# Robot vacuum cleaner and mop for homes

**Who it is for**
- Households that want their floors swept, vacuumed and wiped every day without doing it themselves.
- The buyer is a brand that sells online. Robots travel singly by parcel, and jams from hair are the commonest reason for returns.

**What it must do**
- Sweep, vacuum and wipe hard floors, and vacuum short carpet, including the dirt along walls.
- Map the home and keep its bearings in the dark.
- Run 90 minutes on hard floor at the normal setting.
- Travel at 0.25 m/s or more.
- Hold at least 500 ml of dust and 200 ml of water, 0.35 kg in all.
- Cross door sills up to 15 mm, and never fall down stairs.
- Start and return to the dock by a control on the robot as well.

**Limits**
- Passes between chair legs 370 mm apart and turns there; passes under furniture with 110 mm of room.
- At most 3.5 kg empty.
- Takes a 50 N press on its top.
- Survives an 80 cm drop in its packing.
- Owners empty it and clear hair at home; the weekly jobs need no tools.
- Duty: one full run a day for three years.

**What it must fit**
- The existing dock: 19 V, 1 A, with two upright contacts 70 mm apart, 48 mm behind the robot's nose. Parking errs by up to 6 mm.

**Standards**
- IEC 60335-2-2 for the appliance, UN 38.3 for its battery.

**Volume and price**
- 100,000 a year.
- A mid-priced product: cost matters at every piece, but a return costs more than a better part.

## Design

## What the floor asks of it

I budget 2.75 kg empty, so 3.1 kg or 30 N with dust and water. Three loads follow.

- **Sill.** A wheel of radius 35 mm on a 15 mm edge has a lever of √(35² − 20²) = 28.7 mm. If the two wheels carry everything, each needs 15.2 N × 28.7 mm = 0.44 N m.
- **Knock.** At a grip of 0.7 the robot pushes with 0.7 × 30 = 21 N. The bumper must take about 20 N.
- **Press.** 50 N on the deck goes through the shell into the chassis.

## Round, with a drawer at the back

A square front reaches further into corners. At the 370 mm limit, though, its corners lie √(185² + 185²) = 262 mm from the middle of the wheel axis, so it can't turn between the chair legs. A round body with both wheels on its middle line turns on the spot.

Mapping in the dark rules out a plain camera. A lidar in the bumper would see only the front half, so it stands in a turret above the deck. The deck is at 79 mm and the turret's top at 97 mm.

Dust and water leave together in one box, which slides out at the rear. A lid in the top would cut the deck that bears the 50 N, and the tank would still need a way out. The tank lies under the dust room, and the mop plate hangs below it on magnets, with three studs to take the drag. Battery, fan and caster fill the front half, with a flat main board above the caster.

## Four cells, no more and no fewer

The drives, fan and electronics take about 27 W on hard floor. Three 3.4 Ah cells in series hold 37 Wh; 85 % of that lasts 69 minutes. Five need 21 V to fill, and the dock gives 19 V. Four hold 49 Wh: 49 × 0.85 / 27 = 1.54 h. They fill at 16.8 V.

A screwed door presses the pack up against foam, which also holds it in a parcel drop. Chassis and door are flame-retardant ABS V0, because they enclose the cells.

## Wheels that follow the floor

A brushed 370 motor drives each wheel through 48:12, 48:12 and 44:12, or 58.7:1. Two stages would need wheels of about 92 teeth, 64 mm across at module 0.7, which leaves no room for a case above the floor. At 0.003 N m the motor gives 0.003 × 58.7 × 0.73 = 0.13 N m at the wheel, so the pair pushes with 7.3 N. Short carpet at a drag of 0.15 needs 4.6 N. The peak is 0.45 N m, just over the sill's 0.44.

Each gear case is a glass-filled nylon arm on a 4 mm steel pin, 56 mm ahead of the axle. It swings 25°, which lowers the wheel by 25 mm. A tension spring pulls with 8.3 N, 45 mm above the pin: 8.3 × 45 / 56 = 6.7 N at the tyre besides the arm's own weight, falling to about 3 N at full drop. At the bottom the arm presses a switch that tells the robot it has been lifted.

Plastic gears alternate between acetal and PA6, so no gear meshes with one of its own plastic. The motor pinions are hobbed brass.

## A roller that floats, in an air path that doesn't

A fixed roller would ride up on carpet or miss hard floor. I hang it in a frame pivoted 52 mm ahead, which lets it rise 5 mm and drop 1.8 mm. A 385 motor turns it through 3:1 gears and a 2.25:1 toothed belt. That gives 0.008 × 6.75 × 0.85 = 0.046 N m, or 2.2 N at the bristle tips.

The frame moves and the box doesn't, so a seal must join them. A sliding foam seal would drag against a frame that has only its own weight to lower it. I use a thin silicone bellows with one deep fold. Air then passes through the dust room and pleated filter, over the roller to the fan, and out through a grille at the left rear.

Two side brushes sweep a radius of 78 mm. Their drives use the wheels' gear stages with a smaller motor and give 0.05 N m, or some 0.65 N at the tips.

## Knocks, stairs and the dock

The bumper slides back 4 mm against a leaf spring. V slots centre it but let it swing, so a side knock trips that side's switch. A full knock passes through its two middle bosses into the chassis, and through its upper lip into the shell. Bumper and turret cover are PC-ABS for toughness. Three sensors look down for stairs.

Two nickelled brass pads, 18 × 17 mm and 70 mm apart, meet the dock and cover its 6 mm of parking error.

## Making 100,000 a year

Nearly every plastic piece is injection moulded, with walls of about 2 mm and 0.6° of draft. Where the mould's halves shut against each other at an opening, its edges lean by 3°. Slides form only what can't lean, such as the shell's vents and rear bay. Tyres and roller sleeve are TPU moulded over their cores. Axles are cold headed, contacts and leaf spring stamped, gaskets die-cut.

I buy the motors, fan, lidar, battery, pump, bearings, belt, filter, bristles and sensors.

## Wiring and order of assembly

With every drive at its limit the pack gives 7.3 A, so its lead is 18 AWG and runs to an 8 A fuse. Leads need slack at the wheel arms and brush frame. The bumper's lead forms a loop, so it can be plugged in before the bumper slides on.

Most units go into the chassis from above: brush frame, wheel arms, side drives, fan, duct and board. Six screws from below hold the shell. Caster, battery, roller and side brushes go in from underneath.

For cleaning, the roller's guard unsnaps, the roller lifts out with its end cap, and the caster pulls out of its clip. A side brush pulls off its shaft.

## Check against the brief

- **Across, 370 mm:** met, about 332 mm over the bumper strip.
- **Height, 110 mm:** met, 97 mm.
- **Mass, 3.5 kg:** 2.75 kg is an estimate, to be weighed.
- **Run time:** 92 minutes on paper with a new pack, but the 27 W are an estimate, so it is to be tested. It will be missed within months as the pack ages. Lasting 90 minutes at 80 % capacity takes 27 × 1.5 / (0.85 × 0.8) = 60 Wh, so 21700 cells and a larger bay. Full suction takes 14 W more and shortens it to about an hour.
- **Speed, 0.25 m/s:** met, 82 rpm × 220 mm = 0.30 m/s.
- **Dust, 500 ml:** met, about 137 cm² × 43 mm = 590 ml.
- **Water, 200 ml:** met, about 181 cm² × 12.2 mm = 220 ml.
- **Payload, 0.35 kg:** there is room for it, and the wheel loads above include it. It sits about 95 mm behind the wheels and takes 3.4 N × 95 / 114 = 2.8 N off the caster, so steering with a full box is to be tested. The empty robot's caster load must be worked out first: under 2.8 N, the full one tips back.
- **Sills, 15 mm:** not shown, with next to nothing to spare on an estimated mass, so to be tested for hold, torque and noise at the weighed mass. A last stage of 48:12 in a larger case would give 0.49 N m and still over 0.27 m/s. The bumper's underside clears by 0.7 mm and the torque barely suffices. A square edge asks for a grip of 28.7 / 20 = 1.4, not 0.7, so the tyres' lugs hook over it and stand on the sill's top. The gaps between them run straight across the tyre, since staggered ones would keep a straight edge out. At the tyre's middle they are 4 mm wide and 2.5 mm deep, and take the edge in by 4 / (28.7 / 20 + 20 / 28.7) = 1.9 mm; gaps of 2.4 mm would take in only 1.1 mm. Each gap lets the wheel dip by 35 − √(35² − 2²) = 0.06 mm, which may be heard on hard floor. The brush hubs touch the sill too. With the caster on it, its edge stands 15 × (1 − 86 / 114) = 3.7 mm up at the hub's middle, which hangs at 3 mm, and 15 × (1 − 68 / 114) = 6.1 mm up at the arms' rear ends, which lie at 5 mm. Bevels that rise to 5 mm and 6.2 mm let them slide over it. The chassis floor, which hangs at 10 mm, touches as well: where the tyres meet the edge, it stands 15 × (1 − 28.7 / 114) = 11.2 mm up. The floor then bears part of the weight, and only the springs' 6.7 N and the arms' own weight press each tyre down, so whether the tyres still pull the robot on is to be tested. The way down, with the mop plate dragging on the sill, has yet to be worked out.
- **Dirt along walls:** met on paper if the robot keeps within 3 mm of the wall; whether it can is to be tested. The tufts reach 91 + 78 = 169 mm from the middle, 3 mm past the bumper strip, where a sweep of 66 mm would end 9 mm inside it. The side stair sensors lie far enough back to be out of their way, with eyes that begin 80 mm from the brush's axis. That is only 26 mm ahead of the wheels' axis, so they see a stair late, and stopping short of it is to be tested at full speed.
- **Pickup, wiping, mapping and stairs:** to be tested. The mop plate can't lift, so it must come off before the robot vacuums carpet.
- **Control on the robot:** met, one key that starts at its front end and sends home at its rear.
- **Dock:** met. Its 19 V exceeds the full pack's 16.8 V, and the pads lie 70 mm apart and 165.8 − 118 = 47.8 mm behind the nose, for 48 mm. They reach 8.5 mm from their middles, for 6 mm of error.
- **50 N press:** to be tested on the ribbed deck and on the turret, whose four posts are only 2.5 mm wide.
- **Parcel drop and both standards:** to be tested.
- **Emptying and clearing hair:** met for box, roller and caster, open for the side brushes. The box's latch (4 N), its lid (13 N) and the roller's guard (5 N) open by hand, and roller, caster and side brushes come out without tools. A screw would hold a side brush more firmly but ask for a screwdriver, so its hub snaps onto the shaft's split end and comes off at a pull of about 25 N, on paper. That counts only the bending of the two halves. Beside the slit their bead is 2 × √(2.2² − 0.7²) = 4.2 mm long and the hub's hole 4 mm wide, so the bead's corners must give as well, and the pull will be higher until they wear, unless the bead is left only on the middle 2 mm of each half. The clip's pull by hand and its hold on carpet are to be tested.
- **Three years:** missed by the pack, the rest to be tested over 1,640 hours. The brushed motors, chosen for their price, are one doubt: any that wears out sooner must become brushless, at more cost. The pack's 1,095 cycles are too many: after about 500, such cells hold some 80 %, or 92 × 0.8 = 74 minutes. Will the buyer accept that, and a new pack every 16 months or so?
- **Cost:** not costed.

Three weak spots remain. The box has only 0.5 mm to its stops after it seats, and moulding scatter can use most of that, so the tolerances must be added up and the stops set back to suit. A stiffer bellows would hold the brush frame up, so its force must be checked against the frame's weight. The bumper's retainer narrows to about 4.5 × 2 mm at its notches and may yield if a knock reaches it before the bosses land; PC-ABS, as in the bumper, would make it tougher.

design.py (build123d, millimetres) builds the pieces and their assembly, and ends with product, the parts list, where each made piece names the folder of its shop programs. Its other words: bodies: what moves as one, the first standing still; joins: how the copies of a body hold; joints: a tree, each at 0 in the pose drawn; stops: copies that meet at the end of a range; couples: gears, screws, belts and cables; followers: pushed along until they touch; rolls: how it runs on the floor; springs: their two ends; cables: drawn only; order: each copy with the way it comes from, and how far; show: about six seconds of the product at work; along: threaded on before the wire is fixed; bends: pressed aside as the other moves; limbs: a latch, tab or flap that bends as part of its piece; yearly: how many are made in a year; spec: the ratings, loads, sizes and flows of such a product; drives: what moves each axis; tools: tool points with their payload. Part 1 of 4:

FILE: design.py
import math

from build123d import *

# Lidar robot vacuum and mop. x to the right, y forward, z up; the origin lies on the floor under the body centre.

# ---- moulding and fastening
WALL = 2.0
THIN = 1.8  # wall of the small housings
RIB = 1.2
DRAFT = 0.6
SHUT_OFF = 3  # lean of an opening's edge along which the mould's halves shut on each other
COVE_R, RIB_COVE_R = 0.9, 0.6  # inside corners between walls, and at the roots of ribs
GATE_WELL = 0.6  # a gate's vestige lies in a well of this depth
BOSS_R, PILOT_R, CLEAR_R = 3.1, 1.15, 1.65  # thread-forming screw 2.9
SMALL_BOSS_R, SMALL_PILOT_R, SMALL_CLEAR_R = 2.4, 0.87, 1.25  # thread-forming screw 2.2
SCREW_HEAD_H = 2.4
FLAT_HEAD = (1.9, 0.3)  # radius and rim of the countersunk head of a screw 2.2, ISO 7050
HOOK_W, HOOK_RAMP = 8, 0.5
CRUSH = 0.045  # by how much the ribs of a seat stand into a bearing
SIDES = (1, -1)  # right, left

# ---- body
BODY_R = 164  # rear skirt
FRONT_R = 157.3  # front skirt, behind the bumper
PAN_Z = 10  # ground clearance
SEAM_Z = 20  # where the shell stands on the chassis
DECK_Z = 77
CEILING_Z = DECK_Z - WALL
TOP_Z = 79
PLATE_R = 153.7
PLATE_PINS = [(0, -135), (-125, 45), (125, 45)]
RING_R, STEP = 159.3, 1.3  # flat ring round the plate, and the step down to the shoulder
LEDGE_R, LEDGE_Z = 149.3, 72.3  # room and end stop for the bumper's lip under the plate
SKIRT_END = [(150, -4.2), (170, -8.2)]  # slanted end of the rear skirt
NOSE_OPEN_Y, NOSE_OPEN_Z = 52.5, 64  # opening of the front skirt
DECK_GATE, DECK_GATE_R = (0, -30), 6  # under the top plate
VENT_ANGLES = [-20 - 1.6 * k for k in range(9)]  # slots for the speaker and for cooling
VENT_W, VENT_TOP = 1.8, 38
GRILLE_Y, GRILLE_Z, GRILLE_SLOT = (-62.5, -82.5), [53 + 4.8 * k for k in range(4)], (18.5, 3.2)  # exhaust
SHELL_SCREWS = [(s * x, y) for x, y in ((118, 84), (148.5, -30), (111, -102)) for s in SIDES]
TOWER_R, TOWER_Z = 5.4, 52
BAY_X, BAY_Y, BAY_TOP = 98, -42, 71  # bay of the dust and water box
DECK_RIB_H, DECK_RIB_PITCH = 3, 24

# ---- turret and key
TURRET_Y = 33
CAP_HALF, CAP_BOW_R, CAP_CORNER_R, CAP_T = 34.4, 61, 16, 0.8
TURRET_FOOT = 3.1  # by how much the foot stands out round the cap
TURRET_TOP = 97
TURRET_BASE_Z, TURRET_EAR = 68, 1.6
SCAN_Z, SCAN_POST, SCAN_END_R = (82.5, 91), 2.5, 4  # windows for the laser, the waist of the four posts between them, and the windows' round ends
LIDAR_SCREWS = [(s * x, y) for x, y in ((16, 42), (24, -37.5)) for s in SIDES]  # from the turret's axis
KEY_Y, KEY_W, KEY_L, KEY_PITCH = 110.5, 20, 41, 21
KEY_SCREW_X = 23
KEY_BOARD_Z, BOARD_T = 66.9, 1.6
KEY_BOARD = (58, 40)
TACT_H, TACT_TRAVEL, KEY_GAP = 5.1, 0.25, 0.35  # the switches under the key, and the play over them

# ---- bumper
BUMPER_R, BUMPER_Z, BUMPER_TOP = 164.3, 17.7, 76.1
BUMPER_TRAVEL, BUMPER_SWAY = 4, 2  # straight back, and to either side at its nose
BUMPER_LIP_R = 153.2
BUMPER_END = [(150, 4.4), (158, 2.8), (159, 0.6), (170, -2.2)]
BUMPER_SCREW_R, BUMPER_SCREW_ANGLES, BUMPER_BOSS_Z = 160.7, (4, 35, 72, 108, 145, 176), 26
STRIP_R, STRIP_Z, STRIP_FROM = 165.8, (24, 32), 2.6
END_BLEND = 1.2  # round the outer edge of the bumper's ends
NIB_X, NIB_R, NIB_OUT = 52, 1, 0.6  # two beads on the box's back
WINDOW_Z, WINDOW_HALF, WINDOW_FLANGE, WINDOW_T = (44, 59), 143, 26, 1.6
SHELF_R, SHELF_Z, SHELF_SLOT = 155.5, 45.7, (157.3, 159.3, 3)  # the obstacle sensors clip into these
BUMPER_STUDS = [(s * 29, 148) for s in SIDES]
STUD_R, SHOE_L = 2.4, 10.5
RETAINER_SLOT = 0.6  # to each side of the four outer screws
RETAINER_NOTCH_R, RETAINER_NOTCHES = 159.5, (24, 56, 124, 156)  # round the wheel tubs and side drives
CLIFF_R, CLIFF_ANGLES, CLIFF = 150.5, (90, 10, 170), (17, 7)  # the side ones see past the side brushes' tufts

# ---- gear train of the wheels and side brushes; z runs from the motor's face to the lid
PINION_TEETH, SHIFT, BACKLASH = 12, 0.3, 0.1
STAGES = [(0.5, 48), (0.6, 48), (0.7, 44)]  # module and teeth of the wheel, from the motor on
THIRD_U, SECOND_U, FIRST_U = (m * (z + PINION_TEETH) / 2 for m, z in reversed(STAGES))
GEAR_U = (THIRD_U + SECOND_U, THIRD_U)  # first and second cluster gear, from the output
MOTOR_U = THIRD_U + SECOND_U + FIRST_U
TRAIN_RATIO, TRAIN_YIELD = math.prod(z / PINION_TEETH for m, z in STAGES), 0.73  # three greased stages pass on 0.9 each
GEAR_LOW, GEAR_MID, GEAR_HIGH = 2.6, 7.6, 12.1
PINION_TOP, KNURL_TEETH, KNURL_RISE = GEAR_MID - 0.5, 16, 0.02
CASE_RIM, CASE_R = 12.6, 17.6
GEAR_PIN, GEAR_PIN_Z, GEAR_PIN_SLOT = (2, 14), -0.3, 0.15
MOTOR_D, MOTOR_SCREW_X, MOTOR_SHAFT, MOTOR_BOSS = 24.4, 8.5, 2, 6.4  # 370 and 320 cans
WHEEL_MOTOR_L, SIDE_MOTOR_L = 30.8, 18.5
HALL_ANGLES = (0, 112.5)  # two and a half poles of the eight-pole magnet apart, for signals in quadrature

# ---- drive wheels
WHEEL_R, WHEEL_W, WHEEL_X = 35, 18, 112.5
HUB_R, TREAD_LUGS, TREAD_GAP = 30.5, 24, (4, 2.7)  # width and depth of the gaps, which take in a sill's edge
ARM_X = 122.3  # the gear case's face toward the wheel
TRAIN_TILT = 10
PIVOT_Y, PIVOT_Z, PIVOT_PIN, PIVOT_FROM = 56, 21, (4, 60), 81.1
ARM_SWING = 25
ARM_BEARING, ARM_BEARING_Z = (5, 11, 5), -7  # 685
ARM_SCREWS = [(-21, 0), (46, 16.2), (36, -17.2)]  # along and across the train; the last one is the lower stop
HORN_FOOT, HORN_TIP, SPRING_EYE, FINGER = (55, 19), (64, 33), (58.9, 31), (62.5, 30.5)  # from the axle
SPRING_X, SPRING_POST, EYE_R = 133.6, (-23.3, 68), 0.8  # the hooks bear behind the post's tooth and in the eye
WHEEL_SPRING = {"wire": 0.7, "outer": 6.5, "active_coils": 56, "free_length": 50}
HOUSING = [(100.2, -40), (141.4, -40), (141.4, 63), (136.1, 68.3), (82.4, 68.3), (82.4, 27.2), (100.2, 27.2)]
HOUSING_TOP, ARCH_R = 60.8, 38.4
HOUSING_SCREWS = [(145.5, 8), (112, -44), (127, 72.4)]
LIFT_SWITCH = (112, 34.8)
SWITCH_PITCH, SWITCH_T, SWITCH_PIN_R = 6.5, 5.8, 1.12  # subminiature microswitch 13 x 6, on a pin and a screw

# ---- side brushes
SIDE_X, SIDE_Y, SIDE_R, TUFT_W, TUFT_ANGLES = 91, 90, 78, 5, (0, 120, 240)
SIDE_TRAIN, SIDE_TOP = 135, 34.9  # direction of the right gear train, and its motor's face
SIDE_SCREWS = [(-23.4, 0), (28, 21), (28, -21)]
SIDE_SHAFT_R, SIDE_SQUARE = 4, 5.2
BRUSH_HUB_R, BRUSH_ARM_R, BRUSH_Z = 11, 22, (3, 5, 9.2)
BRUSH_CLIP = (1.9, 2.2, 2)  # radii of the neck and the bead on the shaft's split end, and of the hub's hole

# ---- caster
CASTER_Y, CASTER_TRAIL, CASTER_R, CASTER_W = 120, 6, 12, 16
WELL_R, WELL_TOP, SOCKET_Z = 22, 36, (33, 43)
STEM_D, CASTER_PIN, CLIP_SCREW_DY, CASTER_GATE = 5, (3, 20), -13.5, (0, 2.5)
SKID_X, SKID = (23, 24.8), [(131, PAN_Z), (121, 4.5), (113, 4.5), (104, PAN_Z)]  # lift the caster onto a sill

# ---- roller and its floating frame
ROLLER_Y, ROLLER_R, ROLLER_HALF, ROLLER_TWIST = -10, 20, 74.5, -45  # the chevron's ends meet the floor first, and feed the middle
CORE_R, SLEEVE_R, HEX = 10, 11.4, 6.5
BRISTLE_BITE, ROW_ANGLES, CHANNEL_R = 1, (110, 230, 350), (10.8, 13.4)  # the floor bends the bristles by their bite
TUNNEL_R, TUNNEL_HALF, TUNNEL_FOOT = 23.5, 78, -12.5
THROAT_HALF, THROAT_Z = 44, (8.5, 20)  # from the roller's axis
MOUTH_Y, SEAL_SLEEVE, SEAL_T, SEAL_FOLD = -35.6, 2.2, 0.55, (58, 19.5, 57.5, 14)  # the bellows' fold: half its width, its bottom, top and corner radius
SEAL_RIM, SEAL_PINCH = 0.8, 0.2  # wall of the bellows' two rims, and by how much they pinch their seats
MOUTH_BEAD, MOUTH_TONGUE, SEAL_LIP = 0.5, 1.1, 2  # the throat's edge, which the cuff straddles, and the lip behind the port
PORT_Y, PORT_HALF, PORT_TOP = -41, 60.5, CEILING_Z - 0.1  # the fixed plate behind the bellows
FRAME_PIVOT, FRAME_DROP, FRAME_FLOAT, STUB_R = (42, 34), 2, 5.5, 3
END_PLATE_R, FRAME_TOE = 25.5, (31.5, 3.2)
CAP_X, CAP_SCREW_DY = 74.5, 8
GUARD_HOOK_X, GUARD_HOOK_Y, GUARD_HOOK_W, GUARD_RAMP, GUARD_LUG_X = 60, 24.8, 5.5, 0.73, -88.5
ROLLER_MOTOR, ROLLER_MOTOR_D, ROLLER_MOTOR_L, ROLLER_SCREW_X, ROLLER_SHAFT = (22, 31), 27.7, 37.8, 8, 2.3  # 385 can
JACK_TEETH, JACK_MODULE = 36, 0.5
PULLEY_TEETH, BELT_PITCH, BELT_TEETH, BELT_W, BELT_C, BELT_Z = (16, 36), 2, 55, 6, 28.3, 10.4  # GT2, 110 long
DRIVE_RIM, DRIVE_BEARING = 15.5, (8, 16, 5)  # 688
BRUSH_BAY = (98.2, -40, 19.5)
BULKHEAD_HALF, BULKHEAD_Z = 70, 35
FLOOR_RIBS = [((0, 28), (82, 28)), ((74.5, 22), (74.5, 104)), ((0, 104), (84, 104)), ((14, 22), (14, 29)), ((48, 22), (48, 29)), ((48, 104), (48, 126)), ((74.5, 78), (100, 78))]  # right half
GUSSETS, GUSSET_X, GUSSET_Z = (-81, -92), (132, 126), 64  # from the bay's wall to the rim

# ---- fan and duct
FAN, FAN_Z, FAN_FOOT_R, FAN_KEY_W = (-40, 62), (15, 27, 47), 20, 5
IMPELLER_R, EYE_INLET_R, FAN_OUTLET = 26, 14, (-38.8, -22, -13, 10)  # eye and outlet both face up; x and y from the fan's axis
DUCT_X, DUCT_HALF, DUCT_T = -78.5, 16.5, 1.6  # the mouth at the box
DUCT_TOP, DUCT_LOW_TOP, DUCT_STEP = 73.4, 67.5, (-41, 73.6)  # the roof is lower under the turret and ahead of the fan
PARTITION_X, INTAKE_X, EXHAUST_X, HOOD_Y = -60.8, -33, (-82, -100.2, -124.3), -14
EXHAUST_ANGLE, EXHAUST_HALF, EXHAUST_R = 207, 25, (147, 161.1)  # its last stretch, up to the grille
DUCT_SCREWS = [(-24, 26), (-44, 100.5), (-106.5, -74)]

# ---- battery, charging pads, boards and small parts
BATTERY, BATTERY_AT, BATTERY_ROOF = (70, 38, 38), (30, 62), 54  # four 18650 cells
DOOR_SCREWS = [(30, 36), (30, 88)]
BATTERY_CONTACTS, CONTACTS_CUT = (57, 69.5), (12, 9)
PAD_X, PAD_Y, PAD, PAD_T, PAD_TAB = 35, 118, 18, 0.4, 5
BOARD_Z, BOARD_R, BOARD_REAR, BOARD_HALF = 59, 148, 84, 92
BOARD_SCREWS = [(s * x, y) for x, y in ((29, 101), (14, 132)) for s in SIDES]
LEAF_Y, LEAF_Z, LEAF_T, LEAF_W, LEAF_BEND_R = 151, 31.5, 0.3, 10, 1.5
LEAF_STEPS = [9, (4, 6), 39, (-35, 3), 3]  # from the middle: a length, or a bend (angle, inside radius)
LEAF_SCREW_Y, LEAF_PIN_Y, LEAF_TAB_W = 135, 141.5, 9
BUMP_SWITCH_R, BUMP_SWITCH_ANGLE, BUMP_SWITCH_Z = 153, 50, SEAM_Z + 2.5
BUMP_STOP_R = 159.1  # a slanting knock lands on a lug, not on the switch
SENSOR_ANGLES = (90, 55, 125, 34)  # three look ahead, one along the wall
SPEAKER, MAIN_SWITCH = (-128, -62), (128, -62)
LIDAR_BELT = (50, 10, 47, 71)  # pulleys, their distance, height

# ---- dust and water box
BOX_X, BOX_Y, TANK_X = 97.3, -44, 92.5
TANK_TOP, BIN_RIM, LID_Z, BOX_TOP = 24, 67.3, 68.7, 70.5
INLET_Z, OUTLET_Z, OUTLET_HALF = (28.5, 47.5), (52.5, 64), 14  # the inlet faces the throat wherever the frame floats
FILTER_X, FILTER_Y, FILTER_PLAY = (-66.5, -54.5, -52.5), (-48.2, -139.2), 0.2  # the dust room beside it holds 600 ml
FILTER_FOAM, FILTER_GAP = 3, (1.8, 2)  # its foam edge, as the slot squeezes it at the ends and below
PUMP_PORTS, CONTACT_Z = [(76, -60), (87, -60)], 60
LATCH_Y, LATCH_Z, LATCH_HALF, LATCH_TRAVEL = (-160.5, -149.5), 42, 10.6, 3.5
LATCH_TOP, BARB_DEPTH, BOX_OVERTRAVEL = BIN_RIM - THIN, 6.3, 0.5  # the gaskets hold the barb on its striker; the overtravel is the room before the stops
LATCH_SPRING = {"wire": 0.5, "outer": 5.5, "active_coils": 9, "free_length": 24.5}  # 3.2 N at rest, 4.3 N at release
LID_HOOK_X, LID_HOOK_L, LID_TOE_X, LID_LIP, WELL_X = (-56, 56), 13, (-21.5, 21.5), 4.2, 29
PUMP_ROOM, PUMP_ROOM_TOP, PUMP_SEAT = (59.2, -72.8), 64.3, 1.4  # its inner corner; the pump stands on squeezed foam
TANK_VENT, ROOM_VENT_Z, BOX_STOP_X = (64.5, -60), 45, 85
FILL_HOLE, FILL_R = (-55, -112), 6
MOP_STUDS, MOP_Z, MOP_DRIPS = [(-60, -78), (60, -78), (0, -128)], 4.2, (-66, -22, 22, 66)
MOP_STUD_R, MAGNET, MAGNET_Z = 4.3, (6, 3), 12.8


# ---- outlines and features that the mouldings share

def polar(r, angle, about=(0, 0)):
    return about[0] + r * math.cos(math.radians(angle)), about[1] + r * math.sin(math.radians(angle))


def lean(height, draft=DRAFT):
    return height * math.tan(math.radians(draft))


def outline(*points):
    """A closed outline through (x, y) or (x, y, corner radius)."""
    area = sum(a[0] * b[1] - a[1] * b[0] for a, b in zip(points, points[1:] + points[:1]))
    face = Face(Wire.make_polygon([p[:2] for p in (points if area > 0 else points[::-1])]))
    for p in points:
        if len(p) > 2 and p[2]:
            face = face.fillet_2d(p[2], [face.vertices().sort_by_distance((*p[:2], 0))[0]])
    return face


def rect(x0, x1, y0, y1, r=0):
    return outline((x0, y0, r), (x1, y0, r), (x1, y1, r), (x0, y1, r))


def disc(x, y, r):
    return Face(Wire.make_circle(r, Plane((x, y, 0))))


def discs(places, r):
    return [disc(x, y, r) for x, y in places]


def bar(a, b, width):
    """A straight rib from a to b."""
    dx, dy = polar(width / 2, math.degrees(math.atan2(b[1] - a[1], b[0] - a[0])) + 90)
    return outline((a[0] + dx, a[1] + dy), (a[0] - dx, a[1] - dy), (b[0] - dx, b[1] - dy), (b[0] + dx, b[1] + dy))


def hull(*circles):
    """The outline that a band takes round circles (x, y, r), given anticlockwise."""
    ways = []
    for a, b in zip(circles, circles[1:] + circles[:1]):
        ways.append(math.degrees(math.atan2(b[1] - a[1], b[0] - a[0]) - math.acos((a[2] - b[2]) / math.dist(a[:2], b[:2]))))
    edges = []
    for k, (a, b) in enumerate(zip(circles, circles[1:] + circles[:1])):
        turn = (ways[k] - ways[k - 1]) % 360
        edges.append(Edge.make_three_point_arc(*(polar(a[2], ways[k - 1] + turn * f, a) for f in (0, 0.5, 1))))
        edges.append(Edge.make_line(polar(a[2], ways[k], a), polar(b[2], ways[k], b)))
    return Face(Wire(edges))


def slot(at, r, play, angle):
    """A hole that is drawn out by play to each side, along the angle."""
    return hull(*((*polar(s * play, angle, at), r) for s in SIDES))


def sector(first, last, r=250):
    return outline((0, 0), *(polar(r, first + (last - first) * k / 4) for k in range(5)))


def both(points):
    """The points of the right side and their mirror images."""
    return [*points, *((-p[0], *p[1:]) for p in reversed(points))]


def both_hands(faces):
    return [*faces, *(f.mirror(Plane.YZ) for f in faces)]


def prisms(sketches, z0, z1, draft=DRAFT):
    """Outlines that lie at z0, drawn to z1 and narrowing that way by the draft."""
    way, solids = 1 if z1 > z0 else -1, []
    for sketch in sketches if isinstance(sketches, (list, tuple)) else [sketches]:
        for face in sketch.faces():
            solid = Solid.extrude(face.moved(Pos(0, 0, z0)), (0, 0, z1 - z0))
            sides = [f for f in solid.faces() if f.bounding_box().size.Z > abs(z1 - z0) / 2]
            solids.append(solid.draft(sides, Plane((0, 0, z0), z_dir=(0, 0, way)), draft) if draft else solid)
    return solids


def prism(sketch, z0, z1, draft=DRAFT):
    return prisms(sketch, z0, z1, draft)[0]


def pad(sketches, z0, z1, draft=DRAFT):
    add(prisms(sketches, z0, z1, draft))


def pocket(sketches, z0, z1, draft=DRAFT):
    add(prisms(sketches, z0, z1, draft), mode=Mode.SUBTRACT)


def rounded(face, r, hollow=False):
    """An outline with its outward corners rounded, or its hollow ones."""
    corners = []
    for vertex in face.vertices():
        at = Vector(vertex)
        ways = [(1 - 2 * t) * (edge % t) for edge in face.edges() for t in (0, 1) if (edge @ t - at).length < 1e-4]
        if ways[0].get_angle(ways[1]) < 175 and face.is_inside(at + (ways[0] + ways[1]).normalized() * 0.05) != hollow:
            corners.append(vertex)
    return face.fillet_2d(r, corners) if corners else face


def coved(face, floor, mouth, draft=DRAFT):
    """A hollow whose outline lies on its floor and widens toward its mouth, with all its inside corners rounded."""
    room = prism(rounded(face, COVE_R + 0.2), floor, mouth, -draft)
    return room.fillet(COVE_R, room.edges().filter_by_position(Axis.Z, floor - 0.01, floor + 0.01))


def hollows(sketch, floor, mouth, draft=DRAFT):
    add([coved(face, floor, mouth, draft) for face in sketch.faces()], mode=Mode.SUBTRACT)


def footed(sketches, z0, z1, r=COVE_R):
    """Walls, ribs or bosses that stand on a floor at z0, each with a cove round its foot."""
    way, solids = 1 if z1 > z0 else -1, []
    for face in (face for sketch in sketches for face in sketch.faces()):
        root = z0 - way * 0.03
        solid = prism(face, root, z1) + prism(grown(face, r + 0.2), root, z0 - way * 0.5, 0)
        solids.append(solid.fillet(r, corners_at(solid, root)))
    return solids


def holes(places, r, z0, z1):
    pocket(discs(places, r), z0, z1, 0)


def pilots(places, r, z0, z1):
    """Holes for thread-forming screws, with the radius r half-way down."""
    pocket(discs(places, r + lean(abs(z1 - z0)) / 2), z0, z1)


def inside_corners(part):
    """The edges along which two faces meet in a sharp inside corner."""
    sides, corners = {}, ShapeList()
    for face in part.faces():
        for edge in face.edges():
            sides.setdefault(edge, []).append((edge, face))
    for (edge, face), (_, other) in (pair for pair in sides.values() if len(pair) == 2):
        a, b = face.normal_at(edge @ 0.5), other.normal_at(edge @ 0.5)
        if a.get_angle(b) > 30 and a.cross(b).dot(edge % 0.5) < 0:
            corners.append(edge)
    return corners


def corners_at(part, *levels):
    """The inside corners that lie flat at one of these heights."""
    return inside_corners(part).filter_by(lambda edge: any(all(abs((edge @ t).Z - z) < 0.01 for t in (0, 0.5, 1)) for z in levels))


def turned(*profile):
    """A profile (r, z) or (r, z, corner radius), revolved about z."""
    return Solid.revolve(Plane.XZ * outline(*profile), 360, Axis.Z)


def block(x0, x1, y0, y1, z0, z1):
    return Solid.make_box(abs(x1 - x0), abs(y1 - y0), abs(z1 - z0), Plane((min(x0, x1), min(y0, y1), min(z0, z1))))


def rod(start, way, r, length):
    return Solid.make_cylinder(r, length, Plane(start, z_dir=way))


def mirrored(shape):
    with BuildPart() as other_hand:
        add(shape.mirror(Plane.YZ))
    return other_hand.part


def along_x(face, x0, x1):
    """An outline in (y, z), drawn from x0 to x1."""
    return Solid.extrude(Plane.YZ.offset(x0) * face, (x1 - x0, 0, 0))


def turn(point, angle, about=(0, 0)):
    dx, dy = point[0] - about[0], point[1] - about[1]
    return polar(math.hypot(dx, dy), math.degrees(math.atan2(dy, dx)) + angle, about)


def grown(face, by):
    return Face(face.outer_wire().offset_2d(by, kind=Kind.INTERSECTION))


def snap_hook(length, width=HOOK_W, ramp=HOOK_RAMP):
    """A spring arm that stands on z = 0, with a barb toward -y; the barb's back slopes, so that a pull frees it: about 13 N on the lid, 5 N on the guard."""
    barb = length + ramp
    profile = outline((0.2, 0), (1.9, 0), (1.3, barb + 3), (0.3, barb + 3), (-0.8, barb + 0.4), (-0.8, barb), (0, length - 0.07))
    return along_x(profile, -width, width) & prism(rect(-width / 2, width / 2, -3, 4), 0, barb + 4, SHUT_OFF)


def hook_window(top, width=HOOK_W):
    """The opening under a barb, through which the mould forms it: a wedge whose front and sides lean."""
    half, front = width / 2, -0.85 - lean(top, SHUT_OFF)
    return block(-half, half, front, 0.2, -4, 0) + (prism(rect(-half, half, front, 4), 0, top, SHUT_OFF) & block(-half, half, front, 0.2, 0, top))


def crush_ribs(r, z0, z1):
    """Flutes a bearing's seat; the eight lands that are left give way and take up the moulding's scatter."""
    pocket(disc(0, 0, r + 0.3) - disc(0, 0, r - 0.5) - [Rot(0, 0, a) * rect(0, r + 1, -0.45, 0.45) for a in range(0, 360, 45)], z0, z1, 0.8)


def bent_strip(steps, t):
    """Section of a strip that starts at the origin along x, with its thickness to the left: lengths and bends (angle, inside radius)."""
    at, way, right, left = (0, 0), 0, [], []
    for step in steps:
        if isinstance(step, tuple):
            angle, side = step[0], math.copysign(90, step[0])
            radii = (step[1] + t, step[1]) if angle > 0 else (step[1], step[1] + t)
            centre = polar(radii[0], way + side, at)
            for edges, r in zip((right, left), radii):
                edges.append(Edge.make_three_point_arc(*(polar(r, way - side + angle * f, centre) for f in (0, 0.5, 1))))
            at, way = polar(radii[0], way - side + angle, centre), way + angle
        else:
            end = polar(step, way, at)
            right.append(Edge.make_line(at, end))
            left.append(Edge.make_line(polar(t, way + 90, at), polar(t, way + 90, end)))
            at = end
    return Face(Wire([*right, Edge.make_line(at, polar(t, way + 90, at)), *reversed(left), Edge.make_line((0, t), (0, 0))]))


# ---- the skin

def bowed_square(grow=0.0):
    """The cap's outline, with bowed sides, grown all round."""
    side = CAP_BOW_R - CAP_HALF
    corner = (math.sqrt(2 * (CAP_BOW_R - CAP_CORNER_R) ** 2 - side ** 2) - side) / 2
    meet = math.degrees(math.atan2(corner, corner + side))
    edges = []
    for a in range(0, 360, 90):
        edges.append(Edge.make_three_point_arc(*(polar(CAP_BOW_R + grow, a + t, polar(-side, a)) for t in (-meet, 0, meet))))
        edges.append(Edge.make_three_point_arc(*(polar(CAP_CORNER_R + grow, a + t, polar(corner * math.sqrt(2), a + 45)) for t in (meet, 45, 90 - meet))))
    return Face(Wire(edges))


def pill(grow=0.0, y=0.0):
    half = (KEY_L - KEY_W) / 2
    return hull((0, y - half, KEY_W / 2 + grow), (0, y + half, KEY_W / 2 + grow))


def rim_body(r, bottom, top, wall=0.0):
    """Skirt, round shoulder, step and flat ring, as bumper and rear shell share them; with wall, the room inside."""
    r, ring, top, bottom = r - wall, RING_R - wall * 0.85, top - wall * (1 if top == DECK_Z else 0.85), bottom - wall
    return turned((0, bottom), (r + lean(wall), bottom), (r - lean(top - STEP - bottom - wall), top - STEP, 2.4 - wall * 0.8),
                  (ring + 0.5, top - STEP), (ring, top, 0.5), (0, top))


def front_body(wall=0.0):
    r, ledge, top, step = FRONT_R - wall, LEDGE_Z - wall, DECK_Z - wall, LEDGE_R - wall
    return turned((0, SEAM_Z - wall), (r + lean(wall), SEAM_Z - wall), (r - lean(ledge - SEAM_Z), ledge, 1.5 - wall / 2), (step, ledge, 0 if wall else COVE_R),
                  (step - 0.15, top, COVE_R if wall else 0), (0, top))


def rear_zone(back=0.0):
    return outline(*both([(x, y - back) for x, y in SKIRT_END] + [(170, -170)]))


def shell_envelope():
    return front_body() + (rim_body(BODY_R, SEAM_Z, DECK_Z) & prism(rear_zone(), SEAM_Z, TOP_Z))


def grille_slots():
    length, high = GRILLE_SLOT
    return [block(-170, -120, y - length / 2, y + length / 2, z, z + high) for y in GRILLE_Y for z in GRILLE_Z]


def nose_opening():
    return prism(rect(-190, 190, NOSE_OPEN_Y, 190), SEAM_Z - 1, NOSE_OPEN_Z, SHUT_OFF)


def bay_opening():
    return prism(rect(-BAY_X - 0.3, BAY_X + 0.3, -190, -100), SEAM_Z - 1, BAY_TOP)


def vent_slots():
    """They run across the robot, so that a slide draws them to each side."""
    ys = [polar(BODY_R - WALL / 2, a)[1] for a in VENT_ANGLES]
    return [block(s * 120, s * 170, y - VENT_W / 2, y + VENT_W / 2, SEAM_Z, VENT_TOP) for s in SIDES for y in ys]


def end_notches():
    return prisms(both_hands([end_boss_room()]), SEAM_Z, BUMPER_BOSS_Z + 1, 1)


def make_upper_shell():
    lidar_screws = [(x, TURRET_Y + y) for x, y in LIDAR_SCREWS]
    key_screws = [(s * KEY_SCREW_X, KEY_Y) for s in SIDES]
    with BuildPart() as shell:
        add(shell_envelope())
        add([front_body(WALL), rim_body(BODY_R, SEAM_Z, DECK_Z, WALL) & prism(rear_zone(WALL), SEAM_Z - WALL, TOP_Z)], mode=Mode.SUBTRACT)
        # openings for the nose, the bumper's end bosses, the box and the air
        add([nose_opening(), *end_notches(), bay_opening(), *grille_slots(), *vent_slots()], mode=Mode.SUBTRACT)
        pad(rect(-10, 10, -162, LATCH_Y[0]), CEILING_Z - STEP + 0.1, BAY_TOP, 0)  # striker of the box's latch
        # ribs over the bay and beside the turret
        ribs = [rect(x - RIB / 2, x + RIB / 2, -math.sqrt(150 ** 2 - x * x), -24) for x in (DECK_RIB_PITCH * (k + 0.5) for k in range(-4, 4))]
        ribs += [rect(-84, 84, y - RIB / 2, y + RIB / 2) for y in (-48 - DECK_RIB_PITCH * k for k in range(4))]
        ribs += [rect(s * x - RIB / 2, s * x + RIB / 2, -25, math.sqrt(143 ** 2 - x * x)) for x in (60, 84) for s in SIDES]
        pad(ribs, CEILING_Z + 0.1, CEILING_Z - DECK_RIB_H, 1)
        pocket(rect(-90, DUCT_STEP[0], BAY_Y - 3, DUCT_STEP[1] + 0.5), CEILING_Z - DECK_RIB_H, DUCT_TOP + 0.05, 0)  # here they bear on the duct
        pocket(rect(-PORT_HALF - 0.5, PORT_HALF + 0.5, PORT_Y - 0.1, PORT_Y + THIN + 0.1), CEILING_Z - DECK_RIB_H, CEILING_Z, 0)  # and here they hold the inlet port
        pocket(rect(-4, 4, PORT_Y - 1, PORT_Y + THIN + 1), CEILING_Z, CEILING_Z + GATE_WELL, 30)  # over the port's gate
        # deeper ribs: the brush frame's right upper stop, the keeper of the box's contacts, and two that rest the nose on the board's screws
        pad(rect(84 - RIB * 0.75, 84 + RIB * 0.75, DRIVE_PEAK[0] - 6, DRIVE_PEAK[0] + 6), CEILING_Z + 0.1, DRIVE_PEAK[1])
        pad(rect(84 - RIB * 0.75, 84 + RIB * 0.75, BAY_Y, BAY_Y + 5), CEILING_Z + 0.1, CONTACT_Z + 4.05)
        pad([rect(x - 0.9, x + 0.9, y - 1.2, y + 5) for x, y in BOARD_SCREWS[2:]], CEILING_Z + 0.1, BOARD_Z + BOARD_T + SCREW_HEAD_H)
        # bosses
        pad(discs(SHELL_SCREWS, BOSS_R + 0.2), CEILING_Z + 0.1, TOWER_Z)
        pocket(discs(SHELL_SCREWS, PILOT_R + 0.05), TOWER_Z, CEILING_Z - 1)
        pad(discs(lidar_screws, BOSS_R), CEILING_Z + 0.1, TURRET_BASE_Z + TURRET_EAR)
        pilots(lidar_screws, PILOT_R, TURRET_BASE_Z + TURRET_EAR, CEILING_Z + 1.1)
        pad(discs(key_screws, SMALL_BOSS_R), CEILING_Z + 0.1, KEY_BOARD_Z + BOARD_T)
        pilots(key_screws, SMALL_PILOT_R, KEY_BOARD_Z + BOARD_T, CEILING_Z + 0.5)
        # turret, key and the plate's pins
        pocket([Pos(0, TURRET_Y) * bowed_square(TURRET_FOOT + 0.3), pill(0.6, KEY_Y), *discs(PLATE_PINS, 1.65)], CEILING_Z - DECK_RIB_H, DECK_Z, 0)
    return shell.part


def make_top_plate():
    with BuildPart() as plate:
        with BuildSketch(Plane.XY.offset(DECK_Z)):
            Circle(PLATE_R)
        extrude(amount=TOP_Z - DECK_Z)
        chamfer(plate.edges().sort_by(Axis.Z)[-1], 0.6)
        pocket([Pos(0, TURRET_Y) * bowed_square(TURRET_FOOT + 0.2), pill(0.25, KEY_Y)], DECK_Z, TOP_Z, 0)
        pad(discs(PLATE_PINS, 1.5), DECK_Z, CEILING_Z + 0.2, 3)
        pocket(disc(*DECK_GATE, DECK_GATE_R), DECK_Z, DECK_Z + GATE_WELL, 75)  # a shallow dish over the shell's gate
    return plate.part


def turret_envelope(wall=0.0):
    roof = TURRET_TOP - CAP_T / 2
    slope = math.degrees(math.atan((TURRET_FOOT - 0.9) / (roof - TOP_Z)))
    foot = prism(bowed_square(TURRET_FOOT + lean(TOP_Z - TURRET_BASE_Z) - wall), TURRET_BASE_Z, TOP_Z)
    return foot + prism(bowed_square(TURRET_FOOT - wall), TOP_Z, roof - wall * 1.2, slope)


def scan_windows():
    """Their round ends flare the posts into roof and foot, which bear a knock against low furniture."""
    start = SCAN_POST / math.sqrt(2)
    rooms = [prism(Rot(0, 0, a) * outline((start, 0), (start + 70, -70), (start + 70, 70)), *SCAN_Z, 0) for a in range(0, 360, 90)]
    return [room.fillet(SCAN_END_R, room.edges().filter_by(Plane.XY)) for room in rooms]


def lidar_ears():
    return [hull((x * 0.68, y * 0.68, 6.5), (x, y, 4)) for x, y in LIDAR_SCREWS]


def belt_way():
    return prism(rect(-14.5, 14.5, -45, -30), TURRET_BASE_Z - 1, TURRET_BASE_Z + 5.5, SHUT_OFF)  # for the lidar's belt


def make_turret_cover():
    with BuildPart() as cover:
        add(turret_envelope())
        fillet(cover.faces().sort_by(Axis.Z)[-1].edges(), 0.5)
        pad(lidar_ears(), TURRET_BASE_Z, TURRET_BASE_Z + TURRET_EAR, 0)
        add(turret_envelope(WALL), mode=Mode.SUBTRACT)
        holes(LIDAR_SCREWS, CLEAR_R, TURRET_BASE_Z, TURRET_BASE_Z + TURRET_EAR)
        pocket(bowed_square(0.1), TURRET_TOP, TURRET_TOP - CAP_T, 0)  # seat of the cap
        add([*scan_windows(), belt_way()], mode=Mode.SUBTRACT)
    return cover.part


def make_turret_cap():
    with BuildPart() as cap:
        with BuildSketch():
            add(bowed_square())
        extrude(amount=CAP_T)
    return cap.part


KEY_TILT = round(math.degrees((KEY_GAP + TACT_TRAVEL) / (KEY_PITCH / 2)), 1)


def make_key():
    """One pill on two torsion bars: its front end starts the robot, its rear end sends it home."""
    sleeves, foot = [(s * KEY_SCREW_X, 0) for s in SIDES], CEILING_Z - 1.7
    plungers = [(0, s * KEY_PITCH / 2) for s in SIDES]
    with BuildPart() as key:
        pad(pill(), foot, TOP_Z, 1)
        fillet(key.faces().sort_by(Axis.Z)[-1].edges(), 0.6)
        hollows(pill(-1.5), TOP_Z - 1.6, foot, 1)
        pad(discs(plungers, 1.3), TOP_Z - 1.5, KEY_BOARD_Z + BOARD_T + TACT_H + KEY_GAP, 1)
        pad([rect(s * (KEY_W / 2 - 1), s * KEY_SCREW_X, -0.7, 0.7) for s in SIDES], foot, foot + 1.1, 0)
        pad(discs(sleeves, 3.9), foot, CEILING_Z, 0)
        pad(discs(sleeves, 3.9), foot, KEY_BOARD_Z + BOARD_T, 1)
        pocket(discs(sleeves, SMALL_BOSS_R + 0.08), CEILING_Z, KEY_BOARD_Z)
    return key.part


def bumper_screws():
    return [polar(BUMPER_SCREW_R, a) for a in BUMPER_SCREW_ANGLES]


def end_boss_room():
    """Where the bumper's right end boss goes when a knock from the side swings it in and back."""
    x, y = bumper_screws()[0]
    return rect(x - SMALL_BOSS_R - BUMPER_TRAVEL - 0.3, 170, y - SMALL_BOSS_R - BUMPER_TRAVEL - 1.5, y + SMALL_BOSS_R + 1)


def flared(x, y, r, way=1):
    """The room that a pin takes as the bumper goes back and sways."""
    return hull((x, y, r), *((x + way * s * BUMPER_SWAY, y + way * BUMPER_TRAVEL, r) for s in SIDES))


def bumper_zone():
    return outline(*both([*BUMPER_END, (170, 170)]))


def bumper_wall(z, depth=0.0):
    """Radius of the bumper's outside at the height z, less depth."""
    return BUMPER_R - lean(z - BUMPER_Z) - depth


def make_bumper():
    with BuildPart() as bumper:
        add(rim_body(BUMPER_R, BUMPER_Z, BUMPER_TOP))
        add(rim_body(BUMPER_R, BUMPER_Z, BUMPER_TOP, WALL), mode=Mode.SUBTRACT)
        holes([(0, 0)], BUMPER_LIP_R, LEDGE_Z, TOP_Z)
        add(prism(bumper_zone(), BUMPER_TOP + 1, BUMPER_Z - 1), mode=Mode.INTERSECT)
        fillet(bumper.edges().group_by(lambda edge: abs(edge.center().X) * (edge.center().Y < 0), tol_digits=2)[-1], END_BLEND)
        pocket(rect(-WINDOW_HALF, WINDOW_HALF, 0, 170), *WINDOW_Z, 0)
        pad(discs(bumper_screws(), SMALL_BOSS_R), BUMPER_BOSS_Z, BUMPER_Z)
        pad([rect(x - 1, x + 1, y - SHOE_L, y) for x, y in bumper_screws()[1:-1]], BUMPER_BOSS_Z, SEAM_Z + 0.05)  # shoes that slide on the chassis
        pilots(bumper_screws(), SMALL_PILOT_R, BUMPER_Z, BUMPER_BOSS_Z - 1.4)
    return bumper.part


def window_room():
    low, high = WINDOW_Z[0] + 0.1, WINDOW_Z[1] + 3
    r = bumper_wall(low, WALL + WINDOW_T)
    return turned((0, low), (r, low), (r + lean(high - low), high), (0, high))


def make_bumper_window():
    """Dark, but clear to infrared; its flange is bonded behind the bumper's wall."""
    low, high = WINDOW_Z[0] + 0.1, WINDOW_Z[1] - 0.1
    with BuildPart() as window:
        add(turned((150, low), (bumper_wall(low, WALL), low), (bumper_wall(high + 3.1, WALL), high + 3.1), (150, high + 3.1)) & prism(sector(WINDOW_FLANGE, 180 - WINDOW_FLANGE), low, TOP_Z))
        add(turned((150, low), (bumper_wall(low, 0.4), low), (bumper_wall(high, 0.4), high), (150, high)) & prism(rect(0.1 - WINDOW_HALF, WINDOW_HALF - 0.1, 0, 170), low, TOP_Z))
        add(window_room(), mode=Mode.SUBTRACT)
        eyes = [Rot(0, 0, a) for a in SENSOR_ANGLES]
        pad([eye * rect(SHELF_R, bumper_wall(low, WALL + 0.5), -9, 9) for eye in eyes], low, SHELF_Z, 0)
        pocket([eye * rect(*SHELF_SLOT[:2], -SHELF_SLOT[2], SHELF_SLOT[2]) for eye in eyes], low, SHELF_Z, 0)
    return window.part


def make_bumper_strip():
    low, high = STRIP_Z
    with BuildPart() as strip:
        with BuildSketch(Plane.XZ.rotated((0, 0, STRIP_FROM))):
            add(outline((bumper_wall(low), low), (STRIP_R, low, 1), (STRIP_R, high, 1), (bumper_wall(high), high)))
        revolve(axis=Axis.Z, revolution_arc=180 - 2 * STRIP_FROM)
        x, y = polar(STRIP_R - 0.9, STRIP_FROM)
        pocket(both_hands([outline((x - 0.5, y - 1), (x + 2, y - 1), (x + 2, y + 4))]), low, high, 0)  # the ends run out
    return strip.part


def make_bumper_retainer():
    """Screwed under the bumper; it reaches under the chassis, and the V slots in its ears centre the bumper against its spring, but let it swing and sway."""
    low = BUMPER_Z - WALL
    with BuildPart() as retainer:
        add(turned((BUMPER_LIP_R, low), (BUMPER_R - 1, low), (BUMPER_R, low + 1), (BUMPER_R, BUMPER_Z), (BUMPER_LIP_R, BUMPER_Z)))
        add(prism(outline(*both([*BUMPER_END[:3], (BUMPER_R + 0.1, -0.2, END_BLEND + 0.3), (170, 170)])), low, BUMPER_Z, 0), mode=Mode.INTERSECT)
        pad([hull((x, y, STUD_R + 2.7), (x + 3.5, y + 7, STUD_R + 2.7), (x - 3.5, y + 7, STUD_R + 2.7)) for x, y in BUMPER_STUDS], low, BUMPER_Z, 0)
        pocket([flared(x, y + 0.3, STUD_R + 0.3) for x, y in BUMPER_STUDS], low, BUMPER_Z, 0)
        # the cliff sensors look down through three notches
        # the side ones are shorter toward the rear, where the end screws are
        pocket([Rot(0, 0, a) * rect(140, CLIFF_R + CLIFF[1] / 2 + 0.5 + BUMPER_TRAVEL, 2 * (a < 90) - 15, 15 - 2 * (a > 90), 2) for a in CLIFF_ANGLES], low, BUMPER_Z, 0)
        pocket([Rot(0, 0, a) * rect(140, RETAINER_NOTCH_R, -12, 12, 2) for a in RETAINER_NOTCHES], low, BUMPER_Z, 0)
        # the two middle screws locate it; the others lie in slots that point to the nose, and take up the two mouldings' shrinkage
        screws, nose, cone = bumper_screws(), bumper_screws()[2][1], low + FLAT_HEAD[1] - 0.05
        for r, z0, z1, draft in ((FLAT_HEAD[0] + 0.05, low, cone, 0), (FLAT_HEAD[0] + 0.05, cone, cone + 0.8, 45), (SMALL_CLEAR_R, low, BUMPER_Z, 0)):
            slots = [slot((x, y), r, RETAINER_SLOT, math.degrees(math.atan2(y - nose, x))) for x, y in screws[:2] + screws[4:]]
            pocket(discs(screws[2:4], r) + slots, z0, z1, draft)
    return retainer.part


# ---- gears and motors

def gear_outline(module, teeth, shift):
    """Involute teeth of 20 degrees; the first one points along x."""
    pitch, pressure = module * teeth / 2, math.radians(20)
    base, tip, root = pitch * math.cos(pressure), pitch + module * (1 + shift), pitch - module * (1.25 - shift)
    thick = module * (math.pi / 2 + 2 * shift * math.tan(pressure)) - BACKLASH / 2

    def half(r):
        roll = math.acos(min(base / r, 1))
        return math.degrees(thick / 2 / pitch + math.tan(pressure) - pressure - math.tan(roll) + roll)

    foot = max(base, root)
    flank, edges = (foot, (foot + tip) / 2, tip), []
    for a in (360 * k / teeth for k in range(teeth)):
        rise, fall = [polar(r, a - half(r)) for r in flank], [polar(r, a + half(r)) for r in reversed(flank)]
        gap = [polar(root, a + half(foot)), polar(root, a + 360 / teeth - half(foot))]
        edges += [Edge.make_three_point_arc(*rise), Edge.make_line(rise[-1], fall[0]), Edge.make_three_point_arc(*fall), Edge.make_line(*gap)]
        if root < base:
            edges += [Edge.make_line(fall[-1], gap[0]), Edge.make_line(gap[1], polar(foot, a + 360 / teeth - half(foot)))]
    return Face(Wire(edges))


def gear_recess(stage, hub_r, z0, z1):
    """Cores a wheel out between hub and rim."""
    module, teeth = STAGES[stage]
    pocket(disc(0, 0, module * (teeth / 2 - 1.55) - 1.6) - disc(0, 0, hub_r), z0, z1, 0)

def pinion(shaft):
    with BuildPart() as gear:
        pad(gear_outline(STAGES[0][0], PINION_TEETH, SHIFT), GEAR_LOW, PINION_TOP, 0)
        holes([(0, 0)], shaft / 2, GEAR_LOW, GEAR_MID)
    return gear.part


def make_motor_pinion():
    return pinion(MOTOR_SHAFT)


def make_roller_pinion():
    return pinion(ROLLER_SHAFT)


def make_first_gear():
    face = GEAR_LOW + 3.4
    with BuildPart() as gear:
        pad(gear_outline(*STAGES[0], -SHIFT), GEAR_LOW, face, 0)
        pad(gear_outline(STAGES[1][0], PINION_TEETH, SHIFT), face, GEAR_HIGH, 0)
        gear_recess(0, 3, GEAR_LOW, GEAR_LOW + 1.6)
        holes([(0, 0)], GEAR_PIN[0] / 2 + 0.1, GEAR_LOW, GEAR_HIGH)
    return gear.part


def make_second_gear():
    face = GEAR_MID + 0.6
    with BuildPart() as gear:
        pad(gear_outline(*STAGES[1], -SHIFT), face, GEAR_HIGH, 0)
        pad(gear_outline(STAGES[2][0], PINION_TEETH, SHIFT), GEAR_LOW, face, 0)
        gear_recess(1, 3, GEAR_HIGH, GEAR_HIGH - 2)
        holes([(0, 0)], GEAR_PIN[0] / 2 + 0.1, GEAR_LOW, GEAR_HIGH)
    return gear.part


def output_teeth(hub_r):
    pad(gear_outline(*STAGES[2], -SHIFT), GEAR_LOW, GEAR_MID, 0)
    gear_recess(2, hub_r, GEAR_LOW, GEAR_LOW + 1.5)
    gear_recess(2, hub_r, GEAR_MID, GEAR_MID - 1.5)


def case_outline(grow=0.0, tilt=0.0):
    """The room round the gear train."""
    circles = [(0, 0, CASE_R), (MOTOR_U, -MOTOR_SCREW_X, 3.6), (MOTOR_U, 0, 5.5), (MOTOR_U, MOTOR_SCREW_X, 3.6)]
    return hull(*((*turn(c, tilt), c[2] + grow) for c in circles))


def gear_room(tilt):
    """Hollows a gear case, and gives it the seats of the pins and the motor."""
    pins = [polar(u, tilt) for u in GEAR_U]
    hollows(case_outline(-lean(CASE_RIM - WALL), tilt), WALL, CASE_RIM)
    pad(discs(pins, 2.1), GEAR_LOW - 0.1, -1.5, 2)
    holes(pins, GEAR_PIN[0] / 2 - 0.011, GEAR_PIN_Z, GEAR_LOW)
    holes([polar(MOTOR_U, tilt)], MOTOR_BOSS / 2 + 0.05, 0, WALL)
    holes([turn((MOTOR_U, s * MOTOR_SCREW_X), tilt) for s in SIDES], 1.4, 0, WALL)


def gear_lid(tilt, ears):
    """A flat lid with a lip that enters the case, and the far seats of the pins; that of the lightly loaded first gear is a slot along the train."""
    pins = [polar(u, tilt) for u in GEAR_U]
    pad([case_outline(THIN, tilt), *ears], CASE_RIM, CASE_RIM + THIN, 0)
    lip = case_outline(-0.1, tilt) - case_outline(-1.3, tilt) - hull((*pins[1], 18), (*polar(GEAR_U[1] + 4, tilt), 18))
    pad(lip, CASE_RIM, CASE_RIM - 1.2, 0)
    pad(discs(pins, 2.1), GEAR_HIGH + 0.1, CASE_RIM + THIN + 0.6, 0)
    seat = GEAR_PIN[0] / 2 + 0.03
    pocket([slot(pins[0], seat, GEAR_PIN_SLOT, tilt), disc(*pins[1], seat)], GEAR_HIGH, GEAR_PIN_Z + GEAR_PIN[1] + 0.1, 0)


def motor_can(d, length, boss, screw_x, shaft):
    """A brushed motor; its face lies on z = 0 and its screws along x."""
    add(turned((0, 0), (d / 2, 0, 0.9), (d / 2, 4 - length), (d / 2 - 0.5, 4 - length), (d / 2 - 0.5, -length), (boss / 2, -length), (boss / 2, -length - 1.5), (0, -length - 1.5)))
    pad(disc(0, 0, boss / 2), 0, 1.7, 0)
    pad([rect(s * d / 3 - 0.25, s * d / 3 + 0.25, -1.2, 1.2) for s in SIDES], -length, -length - 2.5, 0)  # terminals
    holes([(s * screw_x, 0) for s in SIDES], 1.25, 0, -4)
    holes([(0, 0)], shaft / 2 + 0.02, WALL, -length - 2)


def motor_shaft(shaft, length):
    """Knurled for the pinion, which is pressed on while the shaft's rear end stands on a pin."""
    r, end = shaft / 2, GEAR_MID - 0.3
    groove = outline((r - 0.1, 0), (r + 0.1, -0.26), (r + 0.1, 0.26))
    with BuildPart() as rotor:
        add(turned((0, -length), (r, -length), (r, GEAR_LOW), (r + KNURL_RISE, GEAR_LOW), (r + KNURL_RISE, end - 0.4), (r - 0.2, end), (0, end)))
        pocket([Rot(0, 0, 360 * k / KNURL_TEETH) * groove for k in range(KNURL_TEETH)], GEAR_LOW, end, 0)
    return rotor.part


def make_wheel_motor():
    back = -WHEEL_MOTOR_L - 1.5
    with BuildPart() as motor:
        motor_can(MOTOR_D, WHEEL_MOTOR_L, MOTOR_BOSS, MOTOR_SCREW_X, MOTOR_SHAFT)
        pad(disc(0, 0, MOTOR_D / 2 - 0.5) - disc(0, 0, 2), back, back - 1.2, 0)  # encoder board
        pad([rect(6.4, 10.2, -4.5, 4.5), *(Rot(0, 0, a) * rect(-2, 2, 5.8, 7.4) for a in HALL_ANGLES)], back - 1.2, back - 3.9, 0)  # socket and two Hall sensors
    return motor.part


def make_wheel_rotor():
    with BuildPart() as rotor:
        add(motor_shaft(MOTOR_SHAFT, WHEEL_MOTOR_L + 5))
        pad(disc(0, 0, 5), -WHEEL_MOTOR_L - 3.4, -WHEEL_MOTOR_L - 5.4, 0)  # eight-pole magnet
    return rotor.part


def make_side_motor():
    with BuildPart() as motor:
        motor_can(MOTOR_D, SIDE_MOTOR_L, MOTOR_BOSS, MOTOR_SCREW_X, MOTOR_SHAFT)
    return motor.part


def make_roller_motor():
    with BuildPart() as motor:
        motor_can(ROLLER_MOTOR_D, ROLLER_MOTOR_L, 10, ROLLER_SCREW_X, ROLLER_SHAFT)
    return motor.part


# ---- wheel modules. In an arm's own frame the axle is z, x points forward and y up.

ARM_PIVOT = (PIVOT_Y, PIVOT_Z - WHEEL_R)
ARM_BOSSES = [turn(p, TRAIN_TILT) for p in ARM_SCREWS]
ARM_STOP = turn(ARM_BOSSES[2], ARM_SWING, ARM_PIVOT)  # where the lowest boss lands
PIVOT_BOSS_X = (100, 137.7)
PIVOT_WAIST = sum(PIVOT_BOSS_X) / 2 - ARM_X  # where the two core pins meet
AXLE = [(2.25, -17.5), (2.5, ARM_BEARING_Z), (3, ARM_BEARING_Z + ARM_BEARING[2]), (2, GEAR_MID + 0.3), (0, CASE_RIM + THIN)]


def make_right_wheel_arm():
    bore, foot = ARM_BEARING[1] / 2, ARM_BEARING_Z - 1.4
    with BuildPart() as arm:
        ribs = [bar(ARM_PIVOT, ARM_BOSSES[2], 2.6), bar(ARM_PIVOT, turn((MOTOR_U, -MOTOR_SCREW_X), TRAIN_TILT), 3), bar(HORN_FOOT, HORN_TIP, 2.8)]
        pad([case_outline(THIN, TRAIN_TILT), *discs(ARM_BOSSES, SMALL_BOSS_R), *ribs], CASE_RIM, 0)
        pad(disc(*ARM_PIVOT, 4.4), CASE_RIM, PIVOT_BOSS_X[0] - ARM_X)
        pad(disc(*ARM_PIVOT, 4.4), CASE_RIM, PIVOT_BOSS_X[1] - ARM_X)
        pad(disc(*FINGER, 2.2), CASE_RIM, -9.3)  # presses the lift switch
        pad(hull((*SPRING_EYE, 2.2), (*FINGER, 2.6)), CASE_RIM, CASE_RIM - 2.6, 0)
        pad(disc(0, 0, bore + THIN), 0, foot)
        fillet(corners_at(arm.part, 0).sort_by(SortBy.LENGTH)[-1], COVE_R)
        gear_room(TRAIN_TILT)
        # bearing seat with its lead-in and shoulder
        add(turned((0, foot), (bore - 1, foot), (bore - 1, ARM_BEARING_Z), (bore - CRUSH, ARM_BEARING_Z), (bore - CRUSH, ARM_BEARING_Z + ARM_BEARING[2]), (bore + 0.4, WALL), (0, WALL)), mode=Mode.SUBTRACT)
        crush_ribs(bore, WALL, ARM_BEARING_Z)
        for x in PIVOT_BOSS_X:
            pocket(disc(*ARM_PIVOT, PIVOT_PIN[0] / 2 + 0.05 + lean(abs(x - ARM_X - PIVOT_WAIST))), x - ARM_X, PIVOT_WAIST)
        holes([SPRING_EYE], EYE_R, 0, CASE_RIM)
        pilots(ARM_BOSSES, SMALL_PILOT_R + 0.05, CASE_RIM, 1.5)  # wider for glass-filled nylon
    return arm.part


def make_left_wheel_arm():
    return mirrored(make_right_wheel_arm())


def make_right_arm_lid():
    with BuildPart() as lid:
        gear_lid(TRAIN_TILT, discs(ARM_BOSSES, SMALL_BOSS_R))
        pad(disc(0, 0, 3.9), CASE_RIM, GEAR_MID + 1.6, 1)
        holes([(0, 0)], AXLE[3][0] + 0.1, 0, CASE_RIM + THIN)
        holes(ARM_BOSSES, SMALL_CLEAR_R, CASE_RIM, CASE_RIM + THIN)
    return lid.part


def make_left_arm_lid():
    return mirrored(make_right_arm_lid())


def make_axle_gear():
    with BuildPart() as gear:
        output_teeth(5.6)
        holes([(0, 0)], AXLE[2][0] - 0.02, 0, CASE_RIM)
    return gear.part


def axle_profile():
    (wheel, start), (seat, bearing), (collar, shoulder), (journal, step), (_, end) = AXLE
    return [(0, start), (wheel - 0.4, start), (wheel, start + 0.7), (wheel, bearing - 0.5), (seat, bearing), (seat, shoulder), (collar, shoulder),
            (collar, step - 0.3), (journal, step + 1.2), (journal, end - 0.4), (journal - 0.4, end), (0, end)]


def make_wheel_axle():
    """Knurled where the gear and the wheel are pressed on."""
    with BuildPart() as axle:
        add(turned(*axle_profile()))
    return axle.part


def hub_envelope():
    half = WHEEL_W / 2
    side = [(HUB_R + 0.8, 1), (HUB_R, 1.3), (HUB_R - 0.15, half), (0, half)]
    return turned(*side, *((r, -z) for r, z in reversed(side)))


def make_wheel_hub():
    """Its hollow faces the gear case; the ring round the bearing's boss keeps hair out."""
    half, bearing = WHEEL_W / 2, ARM_BEARING_Z + ARM_X - WHEEL_X
    web = THIN - half
    with BuildPart() as hub:
        add(hub_envelope())
        room = disc(0, 0, HUB_R - 2.1) - disc(0, 0, 9.7)
        hollows(room - [bar(polar(9, a), polar(HUB_R - 1, a), RIB + 0.3) for a in range(0, 360, 60)], web, half, 1)
        add(prism(room, web, half, -1) & prism(disc(0, 0, HUB_R), half - 4, half, 0), mode=Mode.SUBTRACT)  # over the spokes
        holes([(0, 0)], 12, half - 2, half)
        pocket(disc(0, 0, 8.15), half - 2, web, 1)
        pad(disc(0, 0, 4.8), web, bearing - 2, 1)
        fillet(corners_at(hub.part, web), COVE_R)
        pad(disc(0, 0, 3.4), bearing - 2, bearing, 1)
        add(turned((0, -half), (AXLE[0][0] - 0.02, -half), (AXLE[0][0] - 0.02, bearing - 1), (AXLE[1][0] + 0.05, bearing - 0.3), (AXLE[1][0] + 0.05, bearing), (0, bearing)), mode=Mode.SUBTRACT)
    return hub.part


def make_tyre():
    half = WHEEL_W / 2
    with BuildPart() as tyre:
        add(turned((0, -half), (WHEEL_R - 0.5, -half), (WHEEL_R, 0), (WHEEL_R - 0.5, half), (0, half)))
        wide = TREAD_GAP[0] / 2 + lean(half, 1)
        gaps = [Rot(0, 0, 360 * (k + 0.5) / TREAD_LUGS) * rect(WHEEL_R - TREAD_GAP[1], WHEEL_R + 2, -wide, wide) for k in range(TREAD_LUGS)]
        for side in SIDES:  # in line across the tyre, as a sill's edge is straight
            pocket(gaps, side * half, 0, 1)
        add(hub_envelope(), mode=Mode.SUBTRACT)
    return tyre.part


def pin_seats():
    """The blocks in which the pivot pin's ends lie."""
    return [rect(x, x + 4.4, PIVOT_Y - 4, PIVOT_Y + 4) for x in (PIVOT_FROM - 1.3, PIVOT_FROM + PIVOT_PIN[1] - 3.1)]


def pivot_groove():
    return rod((PIVOT_FROM - 0.1, PIVOT_Y, PIVOT_Z), (1, 0, 0), PIVOT_PIN[0] / 2, PIVOT_PIN[1] + 0.2)


def wheel_arch(wall=0.0):
    return prism(rect(HOUSING[0][0] + wall, ARM_X + 2.5 - wall, -39, 39), PIVOT_Z, DECK_Z) & rod((90, 0, WHEEL_R), (1, 0, 0), ARCH_R - wall, 50)


def claw_root(rear, front):
    return rect(SPRING_X - 1.6, SPRING_X + 1.6, SPRING_POST[0] + rear, SPRING_POST[0] + front)


def spring_lip():
    """The wedge of the core that forms the claw's lip."""
    return prism(claw_root(-2.2, 2.4), HOUSING_TOP, HOUSING_TOP - THIN, 0) + prism(claw_root(-2.2, 2.4), HOUSING_TOP, SPRING_POST[1] - 2.1, SHUT_OFF)


LIFT_SCREW = (LIFT_SWITCH[0] + SWITCH_PITCH / 2, LIFT_SWITCH[1])


def rear_corner(wall=0.0):
    """Behind the arch the roof is lower, so that the exhaust duct can cross."""
    return prism(rect(90, ARM_X + 2.5 + wall, -50, 0), DUCT_Z - 0.3 - wall, DECK_Z, -DRAFT) - rod((80, 0, WHEEL_R), (1, 0, 0), ARCH_R - wall, 60)
